**Background**
Machine operators need to see a machine's state from across the hall. Our control-panel customers ask for a slim signal light tower: a column of coloured light levels on a conduit, switched by the machine's controller. The standard tower has green (steady), amber and red (both flashing). Many users later add, remove or reorder levels.

**Goals**
- One to five levels on the same base, in any order. Changing a level takes no tools and no more than 2.5 N m by hand, and can never cross the circuits.
- Each level switches separately, through one common wire and one wire a level.
- Seen from all round: at eye level the brightest direction has at most twice the light of the dimmest.
- Flashing at 1 to 2 Hz.
- Factory cost of a three-level tower: at most 12 dollars, at 50,000 towers a year.

**Constraints**
- Three-level tower: at most 280 mm tall, 50 mm across and 250 g.
- Mounts on the male end of 1/2-14 NPT conduit (ASME B1.20.1, 15.8 mm bore), with at least 13.6 mm of thread. The wires come up through the conduit.
- Field wires of 0.2 to 1.5 mm²; a 1.5 mm² wire must withstand a 40 N pull.
- Supply 24 V AC or DC, ±10%, either polarity. At most 40 mA a level; dark at 2.5 mA of leakage from a solid-state output.
- IP66 with the tower complete, -25 to +50 °C, indoors.
- A three-level tower survives a 40 g shock and stays locked on vibrating machines.
- Plastic round the field wiring: UL 94 V-0.
- We are a plastics moulder with a circuit-board line. Our moulds can have slides and unscrewing cores, but no lifters or collapsing cores inside a part. Assembly is by hand.

---

**What the column has to carry**

Two demands pull against each other. Levels must come apart by hand, yet every joint must keep out a water jet, and those below the levels must pass six circuits. A three-level tower has five joints to seal if the base also opens for wiring.

The worst mechanical case is shock. I expect about 0.173 kg above the base's lowest joint. The brief asks for 40 g; I size for 50 g, so 0.173 × 50 × 9.81 = 85 N sideways, at about mid-column.

**How levels join**

A central tie rod would clamp everything well, but one to five levels need five rod lengths and a tool, and the rod takes the axis, where I want the circuit board. Screwed collars need no tool, but their final angle varies, and the contacts need a fixed one. I choose a twist lock: three lugs on a spigot, three L-shaped recesses in the collar above, and a 30° turn to a stop.

The contacts settle the angle. The innermost spring sits at 5 mm radius and is set 1.2 mm beyond its pad. A 15° turn would start it only 5 × sin 15° = 1.3 mm aside, leaving nothing for entry; 30° gives 2.5 mm.

The lugs stand at 90°, 200° and 340°, so there is one way in. At a wrong angle the collar rests on a lug 7.6 mm up, and the lowest parts of the module stay 0.3 mm above the deck. No circuit can cross.

**Sealing a joint that turns**

A radial O-ring would have to pass the recess edges, and the joint's 0.15 mm play would take half of a 0.3 mm squeeze on one side. I lay the ring flat on the shoulder instead. A standard 36.5 x 1.5 nitrile ring stretches round the spigot's 37.1 mm foot, in a gland 1.2 mm high: 20% squeeze and about 80% fill. At roughly 1 N per millimetre of its length it pushes up with about 120 N. A ramp under each lug's nose rises 0.37 to 0.67 mm, enough to start on the uncompressed ring. The collar's rim stays 0.1 mm clear of the shoulder, so the ring alone loads the lugs and takes up the free play.

The lens tube is 40 mm across, but the seated ring reaches just past that, so a small lip widens the lens's shoulder to 42.2 mm.

With 0.4 as the friction of ring and lugs together, turning takes 120 N × 0.4 × 19 mm = 0.9 N m, and the ramp adds about 0.45. A nub on a sprung tongue of the spigot's wall clicks behind a rib in the collar and is meant to hold the lock against vibration.

Shock puts 85 N × 114 mm = 9.7 N m on the lowest joint, and the ring's preload adds 2.5. Over the 39 mm from rim to far lug that is about 310 N on one lug. It bears on some 6 mm², so 52 MPa, against about 60 MPa yield for polycarbonate. That is at room temperature. The yield at 50 °C is lower, and the spigot's wall behind the lug isn't worked out; if either fails, the lugs must be wider or the wall thicker.

**Light and circuits on one board**

A flat round board in each level would need a second path to carry circuits up 61.6 mm. An upright board, 27 x 53.6 x 1.6 mm, does both jobs: three LEDs on each face, springs at the bottom, gold pads at the top. Six phosphor bronze springs hang below each board and sweep onto the pads of the board beneath.

Every level is wired alike. It uses input 1 and shifts inputs 2 to 5 down by one on their way up, so order is free and nothing needs setting. Terminal 1 lights the lowest level, terminal 2 the next.

Six green LEDs in series need about 18 V, plus some 4 V for current control and rectifier: 22 V, above the 21.6 V lower limit. Green therefore runs as two strings of three at 14 mA; amber and red as one string of six at about 20 mA.

Two flat faces of LEDs leave the board's edges dim. A clear cover half on each face puts a barrel round each of its three LEDs, which gathers light toward the horizon. Its oval hollow fans the light to the sides, and upright flutes inside the lens blend it. The two halves are alike, so one mould serves six pieces a tower. They press together through the board and snap into the lens.

**The base**

The base splits 21.5 mm below its top shoulder, with the same twist lock, so the installer can reach the terminals. A cast aluminium lower base would stand more tightening, but each needs its taper thread tapped and a finish. The cost aim decides for V-0 polycarbonate with the thread moulded by an unscrewing core: 16 mm of it, under a 15.2 mm lip that keeps wires off the conduit's edge.

A bought six-pole push-in block sits on an upright base board. The board hangs on two hooks, and its ears stand 0.2 mm over the lower base's spigot, which stops the board if a pull on a wire bends the hooks. Even 40 N on an outermost wire, with 31 N of it on one ear's 1.6 mm², gives only about 20 MPa.

**Making the recesses without lifters**

The locking legs are undercuts inside a collar. A separate locking ring for each collar would add 250,000 pieces a year. Instead the ways in are moulded, and a T-slot cutter opens the three legs, in an estimated 12 seconds a collar. Their 3 mm end radius is the cutter's own.

Lenses, cap and bases are injection moulded, with slides for the lugs and 0.6° of draft on cores. One lens tool makes all three colours. Springs come from a progressive die. Rings and terminal block are bought.

**Assembly**

Solder the springs to each LED board, press two cover halves round it and push the unit up into its lens until both hooks catch. Solder the block to the base board and snap that into the upper base. Stretch a greased ring over each spigot, then twist on upper base, green, amber, red and cap. Test each level's current and flashing.

**Check against the brief**

- Size: met; 250.4 mm tall (limit 280), 43.5 mm across at the cap (limit 50).
- Mass: estimated at 190 g; to be weighed.
- One to five levels, any order, circuits never crossed: the lugs fix the angle; the shifted wiring isn't in the model yet.
- Separate switching: six poles serve a common and five levels, once the boards' tracks and parts are drawn.
- Hand torque: about 1.4 N m of the 2.5 allowed, perhaps 2 with moulding scatter; the nub's share has yet to be added, and the whole to be tested.
- Conduit thread: met, 16 mm against 13.6.
- Wire range: met by the bought block, 0.2 to 1.5 mm². 40 N pull: met on paper at the ears; the block's grip is to be tested.
- Supply range and polarity: a rectifier accepts either polarity; the range is to be tested.
- Current: about 32 mA green, 27 mA flashing; to be tested, as are leakage and flash rate.
- Evenness: estimated at 1.4 to 1; to be tested.
- IP66: to be tested. Scatter may move the squeeze between 14 and 25%. The conduit thread needs a sealant that doesn't attack polycarbonate.
- Temperature: to be tested. The green board's transistors may reach about 110 °C on 26.4 V AC, to be checked against their rating and the cover's softening.
- Shock: not yet shown for three levels, until the lowest joint is worked out at 50 °C; vibration to be tested.
- V-0: met by the material of both base pieces; the bought block's polyamide has yet to be confirmed.
- Cost: not costed; pieces and labour must be priced against the 12 dollars. Shared tools, milled legs and the moulded thread serve it.

Some weak spots stay open. The plastic neck may split if tightened much beyond 3 N m, which a firm hand can reach; it needs a thicker wall or a metal band. The joints rock on their rings until the rims land, up to about 2.4 mm at the top. A five-level tower puts about 2.4 times the moment on the lowest joint and would not survive the same shock; I must ask the buyer whether it has to, which would take larger lugs. With the cap off, the seal rating is lost.

design.py (build123d, millimetres) builds the pieces and their assembly, and ends with product, the parts list, where each made piece names the folder of its shop programs. Its other words: bodies: what moves as one, the first standing still; joins: how the copies of a body hold; joints: a tree, each at 0 in the pose drawn; flexible: thin and springy; stops: copies that meet at the end of a range; followers: pushed along until they touch; order: each copy with the way it comes from, and how far; show: about six seconds of the product at work; stands: false if it is held, hung or bolted down; mounted: what a wall, door or bench holds; limbs: a latch, tab or flap that bends as part of its piece; yearly: how many are made in a year; spec: the ratings, loads, sizes and flows of such a product.

FILE: design.py
"""Modular 40 mm LED stack light, 24 V AC/DC, on a 1/2 in. NPT conduit base."""
from functools import cache
from math import asin, degrees, pi, radians, tan

from build123d import *


DRAFT, WALL = 0.6, 2.0
STEP_DRAFT = 0.03  # mm, on the walls of low steps
PLAY, OVERTRAVEL = 0.15, 0.3  # a side in slip fits; past the click of a snap hook

# Lens; its outside is formed by jaws and stays straight
PITCH, TUBE_R = 61.6, 20.0
COLLAR_R, COLLAR_H = 21.5, 12.5
LIP_R, LIP_T = 21.1, 0.3  # widens the shoulder under the next collar's rim
FLUTES, FLUTE_R, FLUTE_RISE = 48, 1.0, 0.4

# Cap
CAP_R, CAP_H, CAP_BEVEL, CAP_BLEND = 21.75, 15.6, 3.2, 2.0
CAP_RIBS, RIB_GAP, RIB_DEPTH = 120, 0.8, 0.25
HEADROOM = 0.7  # for the gate's scar on the lens's deck

# Base
BASE_R, BASE_H, SEAM_Z, SEAM_EDGE = 21.25, 50.0, 28.5, 0.25
FLANGE_T, FLANGE_EDGE, FLARE_R = 2.5, 1.5, 5.0
NECK_END_R, NECK_ROOT_R, NECK_EDGE = 13.5, 14.3, 1.0
NPT_D, NPT_PITCH, NPT_TAPER, NPT_L = 21.22, 1.814, 1 / 16, 16.0  # 1/2-14 NPT to ASME B1.20.1, major diameter at the mouth
NPT_THREAD = {"male": False, "d": NPT_D, "pitch": NPT_PITCH, "taper": NPT_TAPER, "from": [0, 0, 0], "to": [0, 0, NPT_L]}
THROAT_R, WELL_R = 7.6, 11.4  # the throat is narrower than the conduit's 15.8 bore

# Spigot and socket of the twist lock, with heights from the shoulder
TWIST, ENTRY_PLAY = 30, 1.5  # degrees to lock; degrees to spare on each side of a lug's way in
LIFT = 25.0  # lifts a module clear
SPIGOT_R, SPIGOT_H, SPIGOT_BORE_R, SHOULDER_T = 17.3, 12.9, 15.1, 2.6
PILOT_R, PILOT_H = 18.55, 2.0  # the spigot's foot centres the collar and carries the O-ring
SOCKET_R, RECESS_R = SPIGOT_R + PLAY, PILOT_R + PLAY
BAND_Z, RECESS_TOP = PILOT_H + 0.2, 10.0  # the band of the collar that holds the L-shaped recesses
DECK_Z = SPIGOT_H - WALL
LUGS = (90, 200, 340)  # unevenly spaced: at any wrong angle they stop the collar before its posts and springs reach the deck
LUG_R, LUG_Z, LUG_H, LUG_ARC, LUG_END_R = 18.5, 6.0, 3.8, 10, 3.0
LUG_PATH_R, WAY_ARC = RECESS_R - LUG_END_R, LUG_ARC + 9 + ENTRY_PLAY
RAMP_L, RAMP_RISE = 3.6, 0.75  # under each lug's nose; it draws the collar down on the O-ring
LEDGE_Z = LUG_Z + 0.04  # what lugs and ledges give under the seal's load
RIM_GAP = 0.1  # a collar's rim clears the shoulder, so that the O-ring alone presses the ledges against the lugs

# Face seal on the shoulder: an O-ring, 70 Shore A and greased, squeezed 20% by about 120 N
SEAL_D, SEAL_CORD = 36.5, 1.5
GLAND_R, GLAND_H = 20.4, 1.2

# Detent: a nub on a tongue of the spigot's wall clicks behind a rib in the collar
NUB_ANGLE, NUB_R, NUB_TIP = 277, 18.1, 0.5
HOLD_FLANK, RIB_RAMP, RIB_CREST = 75, 10, 0.5  # the flanks' degrees from the tangent
TONGUE_ROOT, TONGUE_END, TONGUE_Z, TONGUE_TOP, TONGUE_GAP = -11.0, 4.0, 3.2, 9.6, 1.0

# Contacts, with heights from the shoulder under their module
CONTACT_RADII, SLOT_W = (5.0, 8.5, 12.0), 2.5
STRIP_T, STRIP_W, BEND_R, BEND_K = 0.3, 1.6, 0.6, 0.43
FOOT_W, FOOT_Z, FOOT_TOP = 2.2, 19.0, 23.4
TAIL_Z, TAIL_L, TAIL_W = (20.4, 24.4), 2.4, 0.7  # two tails in line aim the spring and take its moment; the lower is cut from the foot
TAIL_SLOT_W, TAIL_SLOT_L, TAIL_SLOT_Z = 0.8, 1.4, [z - 0.25 for z in TAIL_Z]
RELIEF, LANCE_Z = 0.25, TAIL_Z[0] - BEND_R - STRIP_T / 2 - 0.15
LANCE_L = TAIL_Z[0] - LANCE_Z + TAIL_L - 2 * BEND_R - STRIP_T + pi / 2 * (BEND_R + BEND_K * STRIP_T)  # the lower tail, in the flat
ROOT_Z, KNEE_Z, NOSE_Z, TIP_Z = 16.8, 15.2, 7.2, 5.9
KNEE_RISE, TIP_RISE = 0.8, 0.7
POINT_L, POINT_W = 1.0, 0.6  # the tapered ends that lead springs and posts into their slots
PRELOAD = 1.2  # how much further the nose is bent than it sits on its pad
POST_Y, POST_W, POST_L, POST_Z = 2.4, 1.6, 2.4, 5.6

# Boards
VOLTS = 24
BOARD_T, BOARD_W, BOARD_Z = 1.6, 27.0, 18.6
BOARD_L = PITCH + DECK_Z - OVERTRAVEL - BOARD_Z
BEVEL, BEVEL_L = 20, 1.1  # leads a board's top edge in between the ribs of the deck
LED_PITCH, ROUTER_R = 8.0, 0.6
LED_Z = [31.0 + row * LED_PITCH for row in range(3)]
PEG_D, PEG_X, PEG_Z, PEG_HOLE, PEG_SOCKET = 2.0, 10.0, 55.0, 2.2, 1.92
KEY_X, KEY_T, KEY_H = 2.0, 1.2, 3.0  # a rib under the deck and a notch in the LED board: it latches one way round only
BASE_BOARD_W, BASE_BOARD_Z, BASE_TAB_W = 29.2, 31.0, 25.0
BASE_BOARD_L = BASE_H + DECK_Z - OVERTRAVEL - BASE_BOARD_Z
EAR_X, EAR_Z = 16.7, SEAM_Z + SPIGOT_H + 0.2  # the base board's ears pass a pull on the wires to the lower base's spigot
SHORT_EAR_TOP, TALL_EAR_TOP = 44.7, 47.0  # only the short ear passes under the base's key
CATCH_Z, CATCH_W, CATCH_T, BARB_W = 48.5, 4.4, 2.1, 1.6
CATCH_HOLE_W, CATCH_HOLE_H = 5.6, 3.5

# Cover half
COVER_T, COVER_DEPTH, COVER_R, COVER_TOP = 1.2, 8.0, 3.5, 58.0
COVER_X = BOARD_W / 2 + 0.3 + COVER_T
COVER_Z = BOARD_Z - 0.2 - COVER_T
COVER_Y = BOARD_T / 2 + 0.1  # clears the thickest board
NOTCH_Y = COVER_Y + STRIP_T + 0.1  # and a spring on its solder
FIN_T = 1.65
OPTIC_R, OPTIC_RISE = 5.5, 1.5  # a barrel round each LED gathers its light toward the horizon
OPTIC_X, OPTIC_Y = 2.7, 4.3  # half axes of the oval hollow, which fans the light out to the board's edges
OPTIC_Z, OPTIC_TOP = LED_Z[0] - LED_PITCH / 2, LED_Z[-1] + LED_PITCH / 2
GATE_W, GATE_Z = 2.4, OPTIC_Z - 0.4  # a pad that feeds the optic, clear of all fits
HOOK_X, HOOK_W, ARM_W, LEDGE_T, BARB, BARB_H = -4.5, 4.0, 7.0, 1.5, 0.8, 2.4
HOOK_Z = PITCH + SPIGOT_H - 2.7

# Push-in terminal block for 0.2 to 1.5 mm2
POLES, POLE_PITCH = 6, 3.5
BLOCK_W, BLOCK_L, BLOCK_H = 21.5, 13.6, 7.7
PIN_ROWS, PIN_D, PIN_HOLE = (3.5, 10.5), 0.8, 1.1

LEVELS = [BASE_H + level * PITCH for level in range(3)]
CAP_Z = BASE_H + 3 * PITCH
SHOULDERS = [SEAM_Z, *LEVELS, CAP_Z]
POLE_X = [(pole - (POLES - 1) / 2) * POLE_PITCH for pole in range(POLES)]
CONTACT_X = sorted(side * r for side in (-1, 1) for r in CONTACT_RADII)
SLOT_RADII = [r + 0.1 for r in CONTACT_RADII]  # the springs stand beside the radial plane
FACE_Y = BOARD_T / 2
ON_FLOOR = (Align.CENTER, Align.CENTER, Align.MIN)


def lean(height, angle=DRAFT):
    return height * tan(radians(angle))


def socket_r(z):
    return SOCKET_R - lean(z - BAND_Z)


def polar(r, angle):
    return Vector(r, 0).rotate(Axis.Z, angle)


def across(y):
    """A plane for sketches in (x, z) at this y; it looks toward -y."""
    return Plane.XZ.offset(-y)


def post_angles(r):
    """Where the guard post in the slot of this radius starts and ends."""
    start = degrees(asin(POST_Y / (r - POST_W / 2)))
    return start, start + degrees(POST_L / r)


def turned(*points, start=0, end=360):
    """An outline of (r, z) or (r, z, corner radius), revolved about the axis between two angles."""
    with BuildPart() as body:
        with BuildSketch(Plane.XZ.rotated((0, 0, start))) as outline:
            Polygon(*[point[:2] for point in points], align=None)
            for r, z, radius in (point for point in points if len(point) == 3):
                fillet(outline.vertices().sort_by_distance((r, z, 0))[0], radius)
        revolve(axis=Axis.Z, revolution_arc=end - start)
    return body.part


def drafted(x0, x1, y0, y1, z0, z1):
    """A block that has these sides at z0 and narrows toward z1."""
    with BuildPart() as block:
        with BuildSketch(Plane(((x0 + x1) / 2, (y0 + y1) / 2, z0), x_dir=(1, 0, 0), z_dir=(0, 0, z1 - z0))):
            Rectangle(abs(x1 - x0), abs(y1 - y0))
        extrude(amount=abs(z1 - z0), taper=DRAFT)
    return block.part


def both_sides(*shapes):
    return [shape.rotate(Axis.Z, angle) for shape in shapes for angle in (0, 180)]


def tracks(start, end):
    """At each lug, a curved stretch with round ends between two angles from its middle."""
    with BuildSketch() as flat:
        for angle in LUGS:
            SlotArc(Edge.make_circle(LUG_PATH_R, start_angle=angle + start, end_angle=angle + end), 2 * LUG_END_R)
    return flat.sketch


def nub_outline(play=0):
    """The detent's nub from above: a steep flank that holds, and a flat one that leads in."""
    rise = 1.3
    corners = (NUB_R - rise, -rise / tan(radians(HOLD_FLANK)) - play), (NUB_R, -play), (NUB_R, NUB_TIP + 3 * play), (NUB_R - rise, NUB_TIP + rise + 3 * play)
    return [(Vector(corner) + (play, 0)).rotate(Axis.Z, NUB_ANGLE) for corner in corners]


@cache
def tongue_slot():
    """The U-shaped slot that frees the detent's tongue from the spigot's wall."""
    low, high, end = TONGUE_Z - TONGUE_GAP / 2, TONGUE_TOP + TONGUE_GAP / 2, TONGUE_END + TONGUE_GAP / 2
    with BuildPart() as slot:
        with BuildSketch(across(-9)):
            with BuildLine():
                Polyline((TONGUE_ROOT + TONGUE_GAP / 2, low), (end, low), (end, high), (TONGUE_ROOT + TONGUE_GAP / 2, high))
                offset(amount=TONGUE_GAP / 2)
            make_face()
        extrude(amount=TUBE_R)
    return slot.part


@cache
def spigot():
    """The solid male half of the twist lock, on a shoulder at z = 0."""
    with BuildPart() as male:
        with BuildSketch(Plane.XY.offset(LUG_Z)):
            add(tracks(-LUG_ARC, LUG_ARC))
            Circle(LUG_R, mode=Mode.INTERSECT)
        extrude(amount=LUG_H)
        for angle in LUGS:
            with BuildSketch(Plane.YZ.rotated((0, 0, angle + LUG_ARC))):
                with Locations((LUG_END_R, LUG_Z)):
                    Polygon((-RAMP_L, 0), (0, 0), (0, RAMP_RISE), align=None)
            extrude(amount=TUBE_R, mode=Mode.SUBTRACT)
        add(turned((0, 0), (PILOT_R + STEP_DRAFT, 0), (PILOT_R, PILOT_H, 0.2), (SPIGOT_R, PILOT_H),
                   (SPIGOT_R - lean(SPIGOT_H - PILOT_H), SPIGOT_H, 0.8), (0, SPIGOT_H)))
        add(tongue_slot(), mode=Mode.SUBTRACT)
        with BuildSketch(Plane.XY.offset(TONGUE_Z)):
            Polygon(*nub_outline(), align=None)
        extrude(amount=TONGUE_TOP - TONGUE_Z)
    return male.part


def socket(depth, legs, corner=None):
    """The room in a collar, over a shoulder at z = 0: the gap under its rim, the O-ring's gland, the pilot's seat, the bore and its recesses."""
    ceiling = (socket_r(depth), depth, corner) if corner else (socket_r(depth), depth)
    crest = polar(SOCKET_R - 0.1, NUB_ANGLE - degrees((RIB_CREST + 0.1) / SOCKET_R))
    with BuildPart() as room:
        add(turned((0, 0), (CAP_R + 1, 0), (CAP_R + 1, RIM_GAP), (GLAND_R + STEP_DRAFT, RIM_GAP), (GLAND_R, GLAND_H, 0.2),
                   (RECESS_R + STEP_DRAFT, GLAND_H), (RECESS_R, BAND_Z), (SOCKET_R, BAND_Z), ceiling, (0, depth)))
        # the ways in for lugs and nub, and the nub's pocket behind the detent's rib
        with BuildSketch(Plane.XY.offset(BAND_Z)):
            Polygon((0, 0), polar(2 * TUBE_R, NUB_ANGLE - TWIST - 2 * ENTRY_PLAY), crest + polar(TUBE_R, NUB_ANGLE - 90 + RIB_RAMP), crest, align=None)
            Circle(LUG_R, mode=Mode.INTERSECT)
        extrude(amount=RECESS_TOP - BAND_Z, taper=DRAFT)
        with BuildSketch(Plane.XY.offset(BAND_Z)):
            for angle in LUGS:
                Polygon(*[polar(r, angle - TWIST + side * WAY_ARC) for r, side in ((10, -1), (30, -1), (30, 1), (10, 1))], align=None)
            Circle(RECESS_R, mode=Mode.INTERSECT)
            Polygon(*nub_outline(play=0.12), align=None)
        extrude(amount=RECESS_TOP - BAND_Z, taper=DRAFT)
        if legs:
            with BuildSketch(Plane.XY.offset(LEDGE_Z)):
                add(tracks(-TWIST + LUG_ARC, LUG_ARC))
            extrude(amount=RECESS_TOP - LEDGE_Z)
    return room.part


def deck_room(bore_r):
    """The room under a spigot's deck, from a bore below its shoulder at z = 0, with the slots and the ribs behind the contact pads."""
    knee = bore_r - SPIGOT_BORE_R - SHOULDER_T
    room = turned((0, -SHOULDER_T), (bore_r, -SHOULDER_T), (SPIGOT_BORE_R, knee, 1.0), (SPIGOT_BORE_R - lean(DECK_Z - knee), DECK_Z, 0.5), (0, DECK_Z))
    rib = drafted(3.5, SPIGOT_BORE_R + 0.5, -FACE_Y - 0.1, -FACE_Y - 1.4, DECK_Z, DECK_Z - 4)
    with BuildPart() as hollow:
        add(room)
        add(both_sides(rib.chamfer(0.6, None, [rib.edges().group_by(Axis.Z)[0].sort_by(Axis.Y)[-1]])), mode=Mode.SUBTRACT)
        for r in SLOT_RADII:  # curved slots for the springs and guard posts of the module above
            inner, outer, arc = r - SLOT_W / 2, r + SLOT_W / 2, post_angles(r)[1] + TWIST + ENTRY_PLAY + degrees(0.4 / r)
            add(both_sides(turned((inner, DECK_Z), (outer, DECK_Z), (outer, SPIGOT_H), (inner, SPIGOT_H), end=arc)))
    return hollow.part


def rails(x0, x1, gap, top, bottom):
    """Two channels on the bore that open downward, from their half gap at the top."""
    far = gap + 1.3 + 2 * lean(top - bottom)
    return both_sides(*[drafted(x0, x1, side * gap, side * far, top, bottom) for side in (1, -1)])


@cache
def hook_windows():
    """Stepped windows in the lens's deck for the hooks of both cover halves."""
    x0, x1, y0 = HOOK_X - HOOK_W / 2 - 0.3, HOOK_X + HOOK_W / 2 + 0.3, COVER_DEPTH - COVER_T - BARB - 0.2
    return both_sides(drafted(x0, x1, y0, COVER_DEPTH + 1.4, PITCH + SPIGOT_H, HOOK_Z),
                      drafted(x0, x1, y0, COVER_DEPTH + PLAY, HOOK_Z, HOOK_Z - WALL))


@cache
def make_lens(legs=True):
    bore_top = PITCH - SHOULDER_T
    with BuildPart() as lens:
        add(turned((0, 0), (COLLAR_R, 0), (COLLAR_R, COLLAR_H), (TUBE_R, COLLAR_H + COLLAR_R - TUBE_R),
                   (TUBE_R, PITCH - LIP_T - LIP_R + TUBE_R), (LIP_R, PITCH - LIP_T), (LIP_R, PITCH), (0, PITCH)))
        add(socket(bore_top, legs), mode=Mode.SUBTRACT)
        with Locations((0, 0, PITCH)):
            add(spigot())
            add(deck_room(socket_r(bore_top)), mode=Mode.SUBTRACT)
            add(drafted(KEY_X - KEY_T / 2, KEY_X + KEY_T / 2, -BOARD_T, BOARD_T, DECK_Z, DECK_Z - KEY_H))
        # flutes that spread the light, left out at the cover's channels
        with BuildPart(mode=Mode.PRIVATE) as flute:
            with Locations(Pos(socket_r(COVER_Z) + FLUTE_R - FLUTE_RISE, 0, COVER_Z) * Rot(Y=-DRAFT)):
                Cone(FLUTE_R, FLUTE_R + 0.1, bore_top + 1 - COVER_Z, align=ON_FLOOR)
        add(both_sides(*[flute.part.rotate(Axis.Z, k * 360 / FLUTES) for k in range(2, FLUTES // 2 - 1)]))
        add(rails(COVER_X + PLAY, SOCKET_R + 1, FIN_T + PLAY - lean(PITCH - COVER_Z), PITCH, COVER_Z))
        # ledges and windows for the cover's hooks
        add(both_sides(drafted(HOOK_X - ARM_W / 2, HOOK_X + ARM_W / 2, COVER_DEPTH - COVER_T - BARB, COVER_DEPTH + 2.8, PITCH + DECK_Z, HOOK_Z - LEDGE_T)))
        add(hook_windows(), mode=Mode.SUBTRACT)
    return lens.part


@cache
def make_cap(legs=True):
    skirt_r = CAP_R - lean(CAP_H - CAP_BEVEL)
    with BuildPart() as cap:
        add(turned((0, 0), (CAP_R, 0), (skirt_r, CAP_H - CAP_BEVEL), (skirt_r - CAP_BEVEL, CAP_H, CAP_BLEND), (0, CAP_H)))
        with BuildPart(mode=Mode.PRIVATE) as groove:
            with BuildSketch():
                Polygon((CAP_R - RIB_DEPTH, 0), (CAP_R + RIB_DEPTH, -RIB_GAP), (CAP_R + RIB_DEPTH, RIB_GAP), align=None)
            extrude(amount=CAP_H, dir=(-lean(1, 0.8), 0, 1))
        with PolarLocations(0, CAP_RIBS):
            add(groove.part, mode=Mode.SUBTRACT)
        add(socket(SPIGOT_H + HEADROOM, legs, corner=0.8), mode=Mode.SUBTRACT)
    return cap.part


@cache
def catch_window():
    """The opening in the base's deck over the barbs that hold its board."""
    half = FACE_Y + PLAY + lean(BASE_H + SPIGOT_H - CATCH_Z)
    return drafted(-CATCH_W / 2 - 0.2, CATCH_W / 2 + 0.2, -half, half, BASE_H + SPIGOT_H, CATCH_Z)


@cache
def make_upper_base(legs=True):
    depth, arm_y, tip = BASE_H - SHOULDER_T - SEAM_Z, FACE_Y + PLAY, CATCH_Z - BARB_H
    with BuildPart() as base:
        with Locations((0, 0, SEAM_Z)):
            Cylinder(BASE_R, BASE_H - SEAM_Z, align=ON_FLOOR)
            chamfer(base.edges().group_by(Axis.Z)[0], SEAM_EDGE)
            add(socket(depth, legs), mode=Mode.SUBTRACT)
        with Locations((0, 0, BASE_H)):
            add(spigot())
            add(deck_room(socket_r(depth)), mode=Mode.SUBTRACT)
        # channels, key and a snap hook on each face of the board
        add(rails(BASE_BOARD_W / 2 - 1.3, SPIGOT_BORE_R + 1.2, arm_y, BASE_H + DECK_Z, BASE_H - 0.6))
        add(drafted(-SOCKET_R - 1, -SPIGOT_BORE_R - 0.3, -FACE_Y, FACE_Y, BASE_H - 0.2, SHORT_EAR_TOP + OVERTRAVEL + 0.1))
        add(both_sides(drafted(-CATCH_W / 2, CATCH_W / 2, FACE_Y, arm_y + CATCH_T, BASE_H + DECK_Z, tip)))
        add(catch_window(), mode=Mode.SUBTRACT)
        with BuildPart(mode=Mode.PRIVATE) as barb:
            with BuildSketch(Plane.YZ.offset(CATCH_W / 2 - 0.2)):
                Polygon((FACE_Y - BARB, CATCH_Z), (FACE_Y - BARB, CATCH_Z - 0.4), (arm_y + 0.3, tip), (arm_y + 0.3, CATCH_Z), align=None)
            extrude(amount=-BARB_W, dir=(1, 0, 0))
        add(both_sides(barb.part))
    return base.part


@cache
def wire_room():
    """The taper thread, a lip that keeps the wires off the conduit's edge, and the cored flare"""
    top, thread_end_r = SEAM_Z + SPIGOT_H, (NPT_D - NPT_L * NPT_TAPER) / 2
    return turned((0, 0), (NPT_D / 2, 0), (thread_end_r, NPT_L), (THROAT_R, NPT_L, 0.5), (THROAT_R, NPT_L + 1.6, 0.8), (WELL_R, NPT_L + 2.2, 1.0),
                  (WELL_R + 0.4, SEAM_Z - FLANGE_T - 1, 5.0), (SPIGOT_BORE_R - lean(SPIGOT_H), SEAM_Z + 0.5, 1.5), (SPIGOT_BORE_R, top), (0, top))


@cache
def make_lower_base():
    flange_z = SEAM_Z - FLANGE_T
    with BuildPart() as base:
        add(turned((0, 0), (NECK_END_R, 0, NECK_EDGE), (NECK_ROOT_R, flange_z, FLARE_R), (BASE_R, flange_z, FLANGE_EDGE), (BASE_R, SEAM_Z), (0, SEAM_Z)))
        with Locations((0, 0, SEAM_Z)):
            add(spigot())
        add(wire_room(), mode=Mode.SUBTRACT)
    return base.part


def tray(z0, z1, inset=0):
    """A box with rounded sides that stands on y = 0; with an inset, the room in it."""
    with BuildPart() as box:
        with BuildSketch(across(0)):
            with Locations((0, (z0 + z1) / 2)):
                Rectangle(2 * (COVER_X - inset), z1 - z0)
        extrude(amount=inset - COVER_DEPTH, taper=DRAFT)
        fillet(box.faces().sort_by(Axis.Y)[-1].edges().filter_by(Axis.Z), COVER_R - inset)
    return box.part


def fins(z0, z1):
    """A tray's tapered fins for the lens's channels, with a lead-in."""
    with BuildPart() as fin:
        with BuildSketch(Plane.XY.offset(z0)):
            Rectangle(2 * (socket_r(z0) - 0.2), 2 * (FIN_T - lean(z0 - COVER_Z)))
        extrude(amount=z1 - z0 - 1.2, taper=DRAFT)
        extrude(fin.faces().sort_by(Axis.Z)[-1], amount=1.2, taper=25)
        split(bisect_by=across(0), keep=Keep.BOTTOM)
    return fin.part


@cache
def make_cover():
    """One of two like halves round a board, open toward -y: two trays, and between them the optic."""
    inner_y = COVER_DEPTH - COVER_T
    with BuildPart() as cover:
        for z0, z1 in (COVER_Z, OPTIC_Z), (OPTIC_TOP, COVER_TOP):
            add([tray(z0, z1), fins(z0 + 0.5, z1 - 0.5)])
        with BuildSketch(across(COVER_Y)):
            with BuildLine():
                for z in LED_Z:
                    ThreePointArc((OPTIC_R, z - LED_PITCH / 2), (OPTIC_R + OPTIC_RISE, z), (OPTIC_R, z + LED_PITCH / 2))
                Polyline((OPTIC_R, OPTIC_TOP), (OPTIC_R, OPTIC_TOP + 1), (0, OPTIC_TOP + 1), (0, OPTIC_Z - 1), (OPTIC_R, OPTIC_Z - 1), (OPTIC_R, OPTIC_Z))
            make_face()
        revolve(axis=Axis((0, COVER_Y, 0), (0, 0, 1)), revolution_arc=180)
        with BuildSketch(across(COVER_DEPTH + BARB)):
            with Locations((0, GATE_Z)):
                Circle(GATE_W / 2)
        extrude(amount=COVER_DEPTH + BARB - OPTIC_Y, taper=-3)
        add([tray(COVER_Z + COVER_T, OPTIC_Z - COVER_T, COVER_T), tray(OPTIC_TOP + COVER_T, COVER_TOP + 1, COVER_T)], mode=Mode.SUBTRACT)
        # room for the board, the LEDs and the roots of three springs
        with BuildSketch(Plane.XY.offset(OPTIC_Z - 2)):
            Rectangle(2 * (COVER_X - COVER_T), 2 * COVER_Y)
            with Locations((0, COVER_Y)):
                Ellipse(OPTIC_X, OPTIC_Y)
        extrude(amount=OPTIC_TOP - OPTIC_Z + 4, mode=Mode.SUBTRACT)
        with BuildSketch(across(0)):
            with Locations([(r, COVER_Z) for r in CONTACT_RADII]):
                Rectangle(STRIP_W + 0.4, 3)
        extrude(amount=-NOTCH_Y, mode=Mode.SUBTRACT)
        # guard posts behind the springs
        for r in SLOT_RADII:
            start, end = post_angles(r)
            flank = [(POINT_W / 2, POST_Z), (POST_W / 2, POST_Z + POINT_L), (POST_W / 2, COVER_Z + 0.5)]
            add(turned(*[(r + side * dr, z) for side in (1, -1) for dr, z in flank[::side]], start=start, end=end))
        # snap hook, on an arm whose shoulders stop under the lens's ledge
        arm_top = HOOK_Z - LEDGE_T - OVERTRAVEL
        with BuildSketch(across(inner_y)):
            with Locations((HOOK_X, arm_top)):
                Rectangle(ARM_W, arm_top - COVER_TOP + 1, align=(Align.CENTER, Align.MAX))
        extrude(amount=-COVER_T)
        with BuildSketch(Plane.YZ.offset(HOOK_X)):
            Polygon((inner_y, arm_top), (COVER_DEPTH, arm_top), (COVER_DEPTH, HOOK_Z), (COVER_DEPTH + BARB, HOOK_Z),
                    (COVER_DEPTH + BARB, HOOK_Z + 0.4), (COVER_DEPTH - 0.2, HOOK_Z + BARB_H), (inner_y, HOOK_Z + BARB_H), align=None)
        extrude(amount=HOOK_W / 2, both=True)
        # two bosses on the board: one has a peg, the other a hexagon socket that grips the other half's peg
        with BuildSketch(across(COVER_Y)):
            with Locations((PEG_X, PEG_Z)):
                Circle(PEG_D / 2 + 0.4)
            with Locations((-PEG_X, PEG_Z)):
                Circle(PEG_D / 2 + 1.1)
        extrude(amount=COVER_Y - inner_y - 0.1, taper=-DRAFT)
        with BuildSketch(across(COVER_Y)):
            with Locations((PEG_X, PEG_Z)):
                Circle(PEG_D / 2)
        extrude(amount=2 * COVER_Y + 3)
        chamfer(cover.edges().group_by(Axis.Y)[0], 0.3)
        with BuildSketch(across(COVER_Y)):
            with Locations((-PEG_X, PEG_Z)):
                RegularPolygon(PEG_SOCKET / 2, 6, major_radius=False)
        extrude(amount=COVER_Y - inner_y, mode=Mode.SUBTRACT)
    return cover.part


def contact_path():
    """Corners (y, z) of the middle of the contact strip, from the upper tail to the tip, as it sits on the pad below."""
    y = FACE_Y + STRIP_T / 2
    return [(y - TAIL_L, TAIL_Z[1]), (y, TAIL_Z[1]), (y, ROOT_Z), (y + KNEE_RISE, KNEE_Z), (y - 0.06, NOSE_Z), (y + TIP_RISE, TIP_Z)]


def strip(corners, width):
    """A bent strip along corners (y, z)."""
    with BuildPart() as bent:
        with BuildSketch(Plane.YZ):
            with BuildLine():
                FilletPolyline(*corners, radius=BEND_R + STRIP_T / 2)
            trace(line_width=STRIP_T)
        extrude(amount=width / 2, both=True)
    return bent.part


@cache
def make_contact():
    y = FACE_Y + STRIP_T / 2
    edge = [(POINT_W / 2, TIP_Z - 0.1), (STRIP_W / 2, TIP_Z + 0.9 * POINT_L), (STRIP_W / 2, BOARD_Z), (FOOT_W / 2, FOOT_Z),
            (FOOT_W / 2, FOOT_TOP), (TAIL_W / 2, FOOT_TOP), (TAIL_W / 2, TAIL_Z[1] + 1)]
    with BuildPart() as contact:
        add(strip(contact_path(), FOOT_W))
        with BuildSketch(Plane.XZ):
            Polygon(*edge, *[(-x, z) for x, z in edge[::-1]], align=None)
        extrude(amount=TAIL_L, both=True, mode=Mode.INTERSECT)
        with Locations((0, y, LANCE_Z)):
            Box(TAIL_W + 2 * RELIEF, 1, LANCE_L + RELIEF, align=ON_FLOOR, mode=Mode.SUBTRACT)
        add(strip([(y, FOOT_Z), (y, TAIL_Z[0]), (y - TAIL_L, TAIL_Z[0])], TAIL_W))
    return contact.part


def bevelled(board):
    for top in board.faces().filter_by(Axis.Y).group_by(Axis.Y)[-1]:
        top = board.faces().sort_by_distance(top.center())[0]
        board = board.chamfer(lean(BEVEL_L, BEVEL), BEVEL_L, top.edges().filter_by(Axis.X), top)
    return board


@cache
def led_board_outline():
    with BuildSketch() as flat:
        Rectangle(BOARD_W, BOARD_L, align=(Align.CENTER, Align.MIN))
        with Locations((KEY_X, BOARD_L)):
            RectangleRounded(KEY_T + 1.2, 2 * (KEY_H + 0.3), ROUTER_R, mode=Mode.SUBTRACT)
    return flat.sketch


@cache
def make_led_board():
    with BuildPart() as board:
        with BuildSketch():
            add(led_board_outline())
            with Locations([(x, z - BOARD_Z) for x in CONTACT_X for z in TAIL_SLOT_Z]):
                SlotOverall(TAIL_SLOT_L, TAIL_SLOT_W, rotation=90, mode=Mode.SUBTRACT)
            with Locations([(side * PEG_X, PEG_Z - BOARD_Z) for side in (-1, 1)]):
                Circle(PEG_HOLE / 2, mode=Mode.SUBTRACT)
        extrude(amount=BOARD_T)
    return bevelled(board.part)


@cache
def base_board_outline():
    def edge(side, ear_top):
        corners = ((BASE_TAB_W / 2, BASE_BOARD_Z), (BASE_TAB_W / 2, EAR_Z), (EAR_X, EAR_Z), (EAR_X, ear_top),
                   (BASE_BOARD_W / 2, ear_top), (BASE_BOARD_W / 2, BASE_BOARD_Z + BASE_BOARD_L))
        return [(side * x, z - BASE_BOARD_Z) for x, z in corners[::side]]

    with BuildSketch() as flat:
        Polygon(*edge(1, TALL_EAR_TOP), *edge(-1, SHORT_EAR_TOP), align=None)
        fillet(flat.vertices().sort_by(Axis.Y)[:-2], ROUTER_R)
        with Locations((0, CATCH_Z - BASE_BOARD_Z - CATCH_HOLE_H / 2)):
            RectangleRounded(CATCH_HOLE_W, CATCH_HOLE_H, ROUTER_R, mode=Mode.SUBTRACT)
    return flat.sketch


@cache
def make_base_board():
    with BuildPart() as board:
        with BuildSketch():
            add(base_board_outline())
            with Locations([(x, y) for x in POLE_X for y in PIN_ROWS]):
                Circle(PIN_HOLE / 2, mode=Mode.SUBTRACT)
        extrude(amount=BOARD_T)
    return bevelled(board.part)


@cache
def make_terminal_block():
    """Wire entries and release buttons face the conduit."""
    with BuildPart() as block:
        Box(BLOCK_W, BLOCK_L, BLOCK_H, align=(Align.CENTER, Align.MIN, Align.MIN))
        with BuildSketch(Plane.XZ):
            with Locations([(x, 2.4) for x in POLE_X]):
                Circle(1.4)
        extrude(amount=-8, mode=Mode.SUBTRACT)
        with Locations([(x, 0, 6.0) for x in POLE_X]):
            Box(2.6, 1.6, 2.2)
        with BuildSketch():
            with Locations([(x, y) for x in POLE_X for y in PIN_ROWS]):
                Circle(PIN_D / 2)
        extrude(amount=-2.6)
    return block.part


@cache
def make_o_ring():
    return Torus((SEAL_D + SEAL_CORD) / 2, SEAL_CORD / 2)


def upright(z):
    return Pos(0, FACE_Y, z) * Rot(X=90)


if __name__ == "__main__":
    green, amber, red = modules = [Pos(Z=z) for z in LEVELS]
    sides = (Rot(Z=0), Rot(Z=180))
    assembly = Compound(children=[
        Pos() * make_lower_base(),  # Lower base-1
        Pos() * make_upper_base(),  # Upper base-1
        upright(BASE_BOARD_Z) * make_base_board(),  # Base board-1
        upright(BASE_BOARD_Z) * Pos(Z=BOARD_T) * make_terminal_block(),  # Terminal block-1
        green * make_lens(),  # Green lens-1
        amber * make_lens(),  # Amber lens-1
        red * make_lens(),  # Red lens-1
        green * upright(BOARD_Z) * make_led_board(),  # Green board-1
        amber * upright(BOARD_Z) * make_led_board(),  # Amber board-1
        red * upright(BOARD_Z) * make_led_board(),  # Red board-1
        *[module * side * make_cover() for module in modules for side in sides],  # Cover half
        *[module * side * Pos(X=r) * make_contact() for module in modules for side in sides for r in CONTACT_RADII],  # Contact spring
        *[Pos(Z=z + GLAND_H / 2) * make_o_ring() for z in SHOULDERS],  # O-ring
        Pos(Z=CAP_Z) * make_cap(),  # Cap-1
    ])

UP, DOWN, FRONT, BACK = [0, 0, 1], [0, 0, -1], [0, -1, 0], [0, 1, 0]
COLOURS = {"Green": "#0d9416", "Amber": "#d4881f", "Red": "#b01712"}
BLACK = "#2c2c2c plastic"
TIERS = ["lower base", "upper base", "green", "amber", "red", "cap"]
SHELLS = ["Lower base-1", "Upper base-1", "Green lens-1", "Amber lens-1", "Red lens-1", "Cap-1"]
LOCKS = range(1, 6)  # lock k joins tier k to the one below


def covers(level):
    return [f"Cover half-{2 * level + k}" for k in (1, 2)]


def springs(level):
    return [f"Contact spring-{6 * level + k}" for k in range(1, 7)]


def bayonet(k):
    """Tier k turns against the friction of its seal, and lifts off once it is unlocked."""
    name, axis = TIERS[k], {"at": [0, 0, SHOULDERS[k - 1] + LUG_Z], "axis": UP}
    return [{"name": f"{name} lock", "type": "hinge", "on": TIERS[k - 1], "moves": f"{name} seal", **axis, "range": [0, TWIST + ENTRY_PLAY],
             "holds_by": [f"O-ring-{k}", SHELLS[k - 1]]},
            {"name": f"{name} lift", "type": "slide", "on": f"{name} seal", "moves": name, **axis, "range": [0, LIFT],
             "after": {f"{name} lock": TWIST}, "comes_out": True, "holds_by": "hand"}]


def detent(k):
    """The tongue in the spigot under tier k."""
    shoulder = {1: SEAM_Z, 2: BASE_H}.get(k, PITCH)
    root_y = -(((SPIGOT_R + SPIGOT_BORE_R) / 2) ** 2 - TONGUE_ROOT ** 2) ** 0.5
    return {"name": f"{TIERS[k]} detent", "of": SHELLS[k - 1], "at": [TONGUE_ROOT, root_y, shoulder + LUG_Z], "axis": UP, "range": [0, 3.5],
            "box": [[TONGUE_ROOT + TONGUE_GAP, -TUBE_R, shoulder + TONGUE_Z - 0.3], [TONGUE_END + 0.3, -11, shoulder + TONGUE_TOP + 0.3]]}


def fit_tier(k, *inside):
    """Builds tier k aside and twists it onto the one below."""
    seal = [{"put": [f"O-ring-{k + 1}"], "from": UP, "travel": 15}] if k + 1 in LOCKS else []
    return [{"group": TIERS[k], "steps": [{"put": [SHELLS[k]]}, *[{"put": [unit], "from": DOWN, "travel": 80} for unit in inside], *seal]},
            {"put": [f"@{TIERS[k]}"], "turn": {"at": [0, 0, 0], "axis": UP, "angle": TWIST}, "from": UP, "travel": 20}]


def fit_module(level, colour):
    return [{"group": f"{colour} insert", "steps": [
        {"put": [f"{colour} board-1"]},
        {"put": springs(level)[:3], "from": BACK, "travel": 10},
        {"put": springs(level)[3:], "from": FRONT, "travel": 10},
        {"put": covers(level)[:1], "from": BACK, "travel": 15},
        {"put": covers(level)[1:], "from": FRONT, "travel": 15}]}, *fit_tier(level + 2, f"@{colour} insert")]


product = {
    "name": "Modular 40 mm LED stack light",
    "yearly": 50000,
    "pieces": {
        "Lower base": {"folder": "lower_base", "material": "PC V0", "finish": BLACK, "threads": [NPT_THREAD]},
        "Upper base": {"folder": "upper_base", "material": "PC V0", "finish": BLACK},
        "Cap": {"folder": "cap", "material": "PC", "finish": BLACK},
        **{f"{colour} lens": {"folder": "lens", "material": "PC", "finish": f"{tint} translucent plastic"} for colour, tint in COLOURS.items()},
        **{f"{colour} board": {"folder": f"{colour.lower()}_board", "material": "FR4", "finish": "white"} for colour in COLOURS},
        "Base board": {"folder": "base_board", "material": "FR4", "finish": "green"},
        "Cover half": {"folder": "cover_half", "material": "PC", "finish": "clear"},
        "Contact spring": {"folder": "contact_spring", "material": "phosphor bronze", "finish": "gold", "flexible": True},
        "Terminal block": {"bought": "push-in PCB terminal block, 6 poles, 3.5 mm pitch, 0.2 to 1.5 mm2, 160 V", "material": "PA6", "finish": "grey plastic", "grams": 4},
        "O-ring": {"bought": f"ORING {SEAL_D}x{SEAL_CORD}", "material": "rubber NBR"},
    },
    "bodies": {
        "lower base": ["Lower base-1"],
        "upper base": ["Upper base-1", "Base board-1", "Terminal block-1"],
        **{colour.lower(): [f"{colour} lens-1", f"{colour} board-1", *covers(level), *springs(level)]
           for level, colour in enumerate(COLOURS)},
        "cap": ["Cap-1"],
        **{f"{TIERS[k]} seal": [f"O-ring-{k}"] for k in LOCKS},
    },
    "joins": [
        ["Terminal block-1", "Base board-1", "solder"],
        ["Base board-1", "Upper base-1", "snap"],
        *[[spring, f"{colour} board-1", "solder"] for level, colour in enumerate(COLOURS) for spring in springs(level)],
        *[[*covers(level), "press"] for level in range(len(COLOURS))],
        *[[cover, f"{colour} lens-1", "snap"] for level, colour in enumerate(COLOURS) for cover in covers(level)],
    ],
    "joints": [joint for k in LOCKS for joint in bayonet(k)],
    "stops": [{"joint": f"{TIERS[k]} lock", "at": 0, "between": [SHELLS[k], SHELLS[k - 1]]} for k in LOCKS],
    "limbs": [detent(k) for k in LOCKS],
    "followers": [{"joint": f"{TIERS[k]} detent", "between": [f"{TIERS[k]} detent", SHELLS[k]], "toward": -1} for k in LOCKS],
    "order": [
        {"put": ["Lower base-1"]},
        {"put": ["O-ring-1"], "from": UP, "travel": 15},
        {"group": "terminals", "steps": [{"put": ["Base board-1"]}, {"put": ["Terminal block-1"], "from": FRONT, "travel": 10}]},
        *fit_tier(1, "@terminals"),
        *[step for level, colour in enumerate(COLOURS) for step in fit_module(level, colour)],
        *fit_tier(5),
    ],
    "show": [{"light": True, "seconds": 1.5}, {"light": False, "seconds": 0.3},
             {"move": {"red lock": TWIST}, "seconds": 0.6}, {"move": {"red lift": LIFT}, "seconds": 0.8},
             {"move": {"red lift": 0}, "seconds": 0.8}, {"move": {"red lock": 0}, "seconds": 0.6}, {"light": True, "seconds": 1.5}],
    "stands": False,
    "mounted": ["Lower base-1"],
    "spec": {"size": [43.5, 43.5, 250.4], "volts": VOLTS, "watts": 2.1, "ip": 66, "mates": [["Lower base-1", "1/2 NPT"]],
             "loads": [{"on": "Amber lens-1", "newtons": 85, "way": [1, 0, 0], "at": [-TUBE_R, 0, LEVELS[1] + PITCH / 2]},  # 50 G shock
                       {"on": "Terminal block-1", "newtons": 40, "way": DOWN},  # pull on a 1.5 mm2 wire
                       {"joint": "green lock", "newton_metres": 2}]},
}
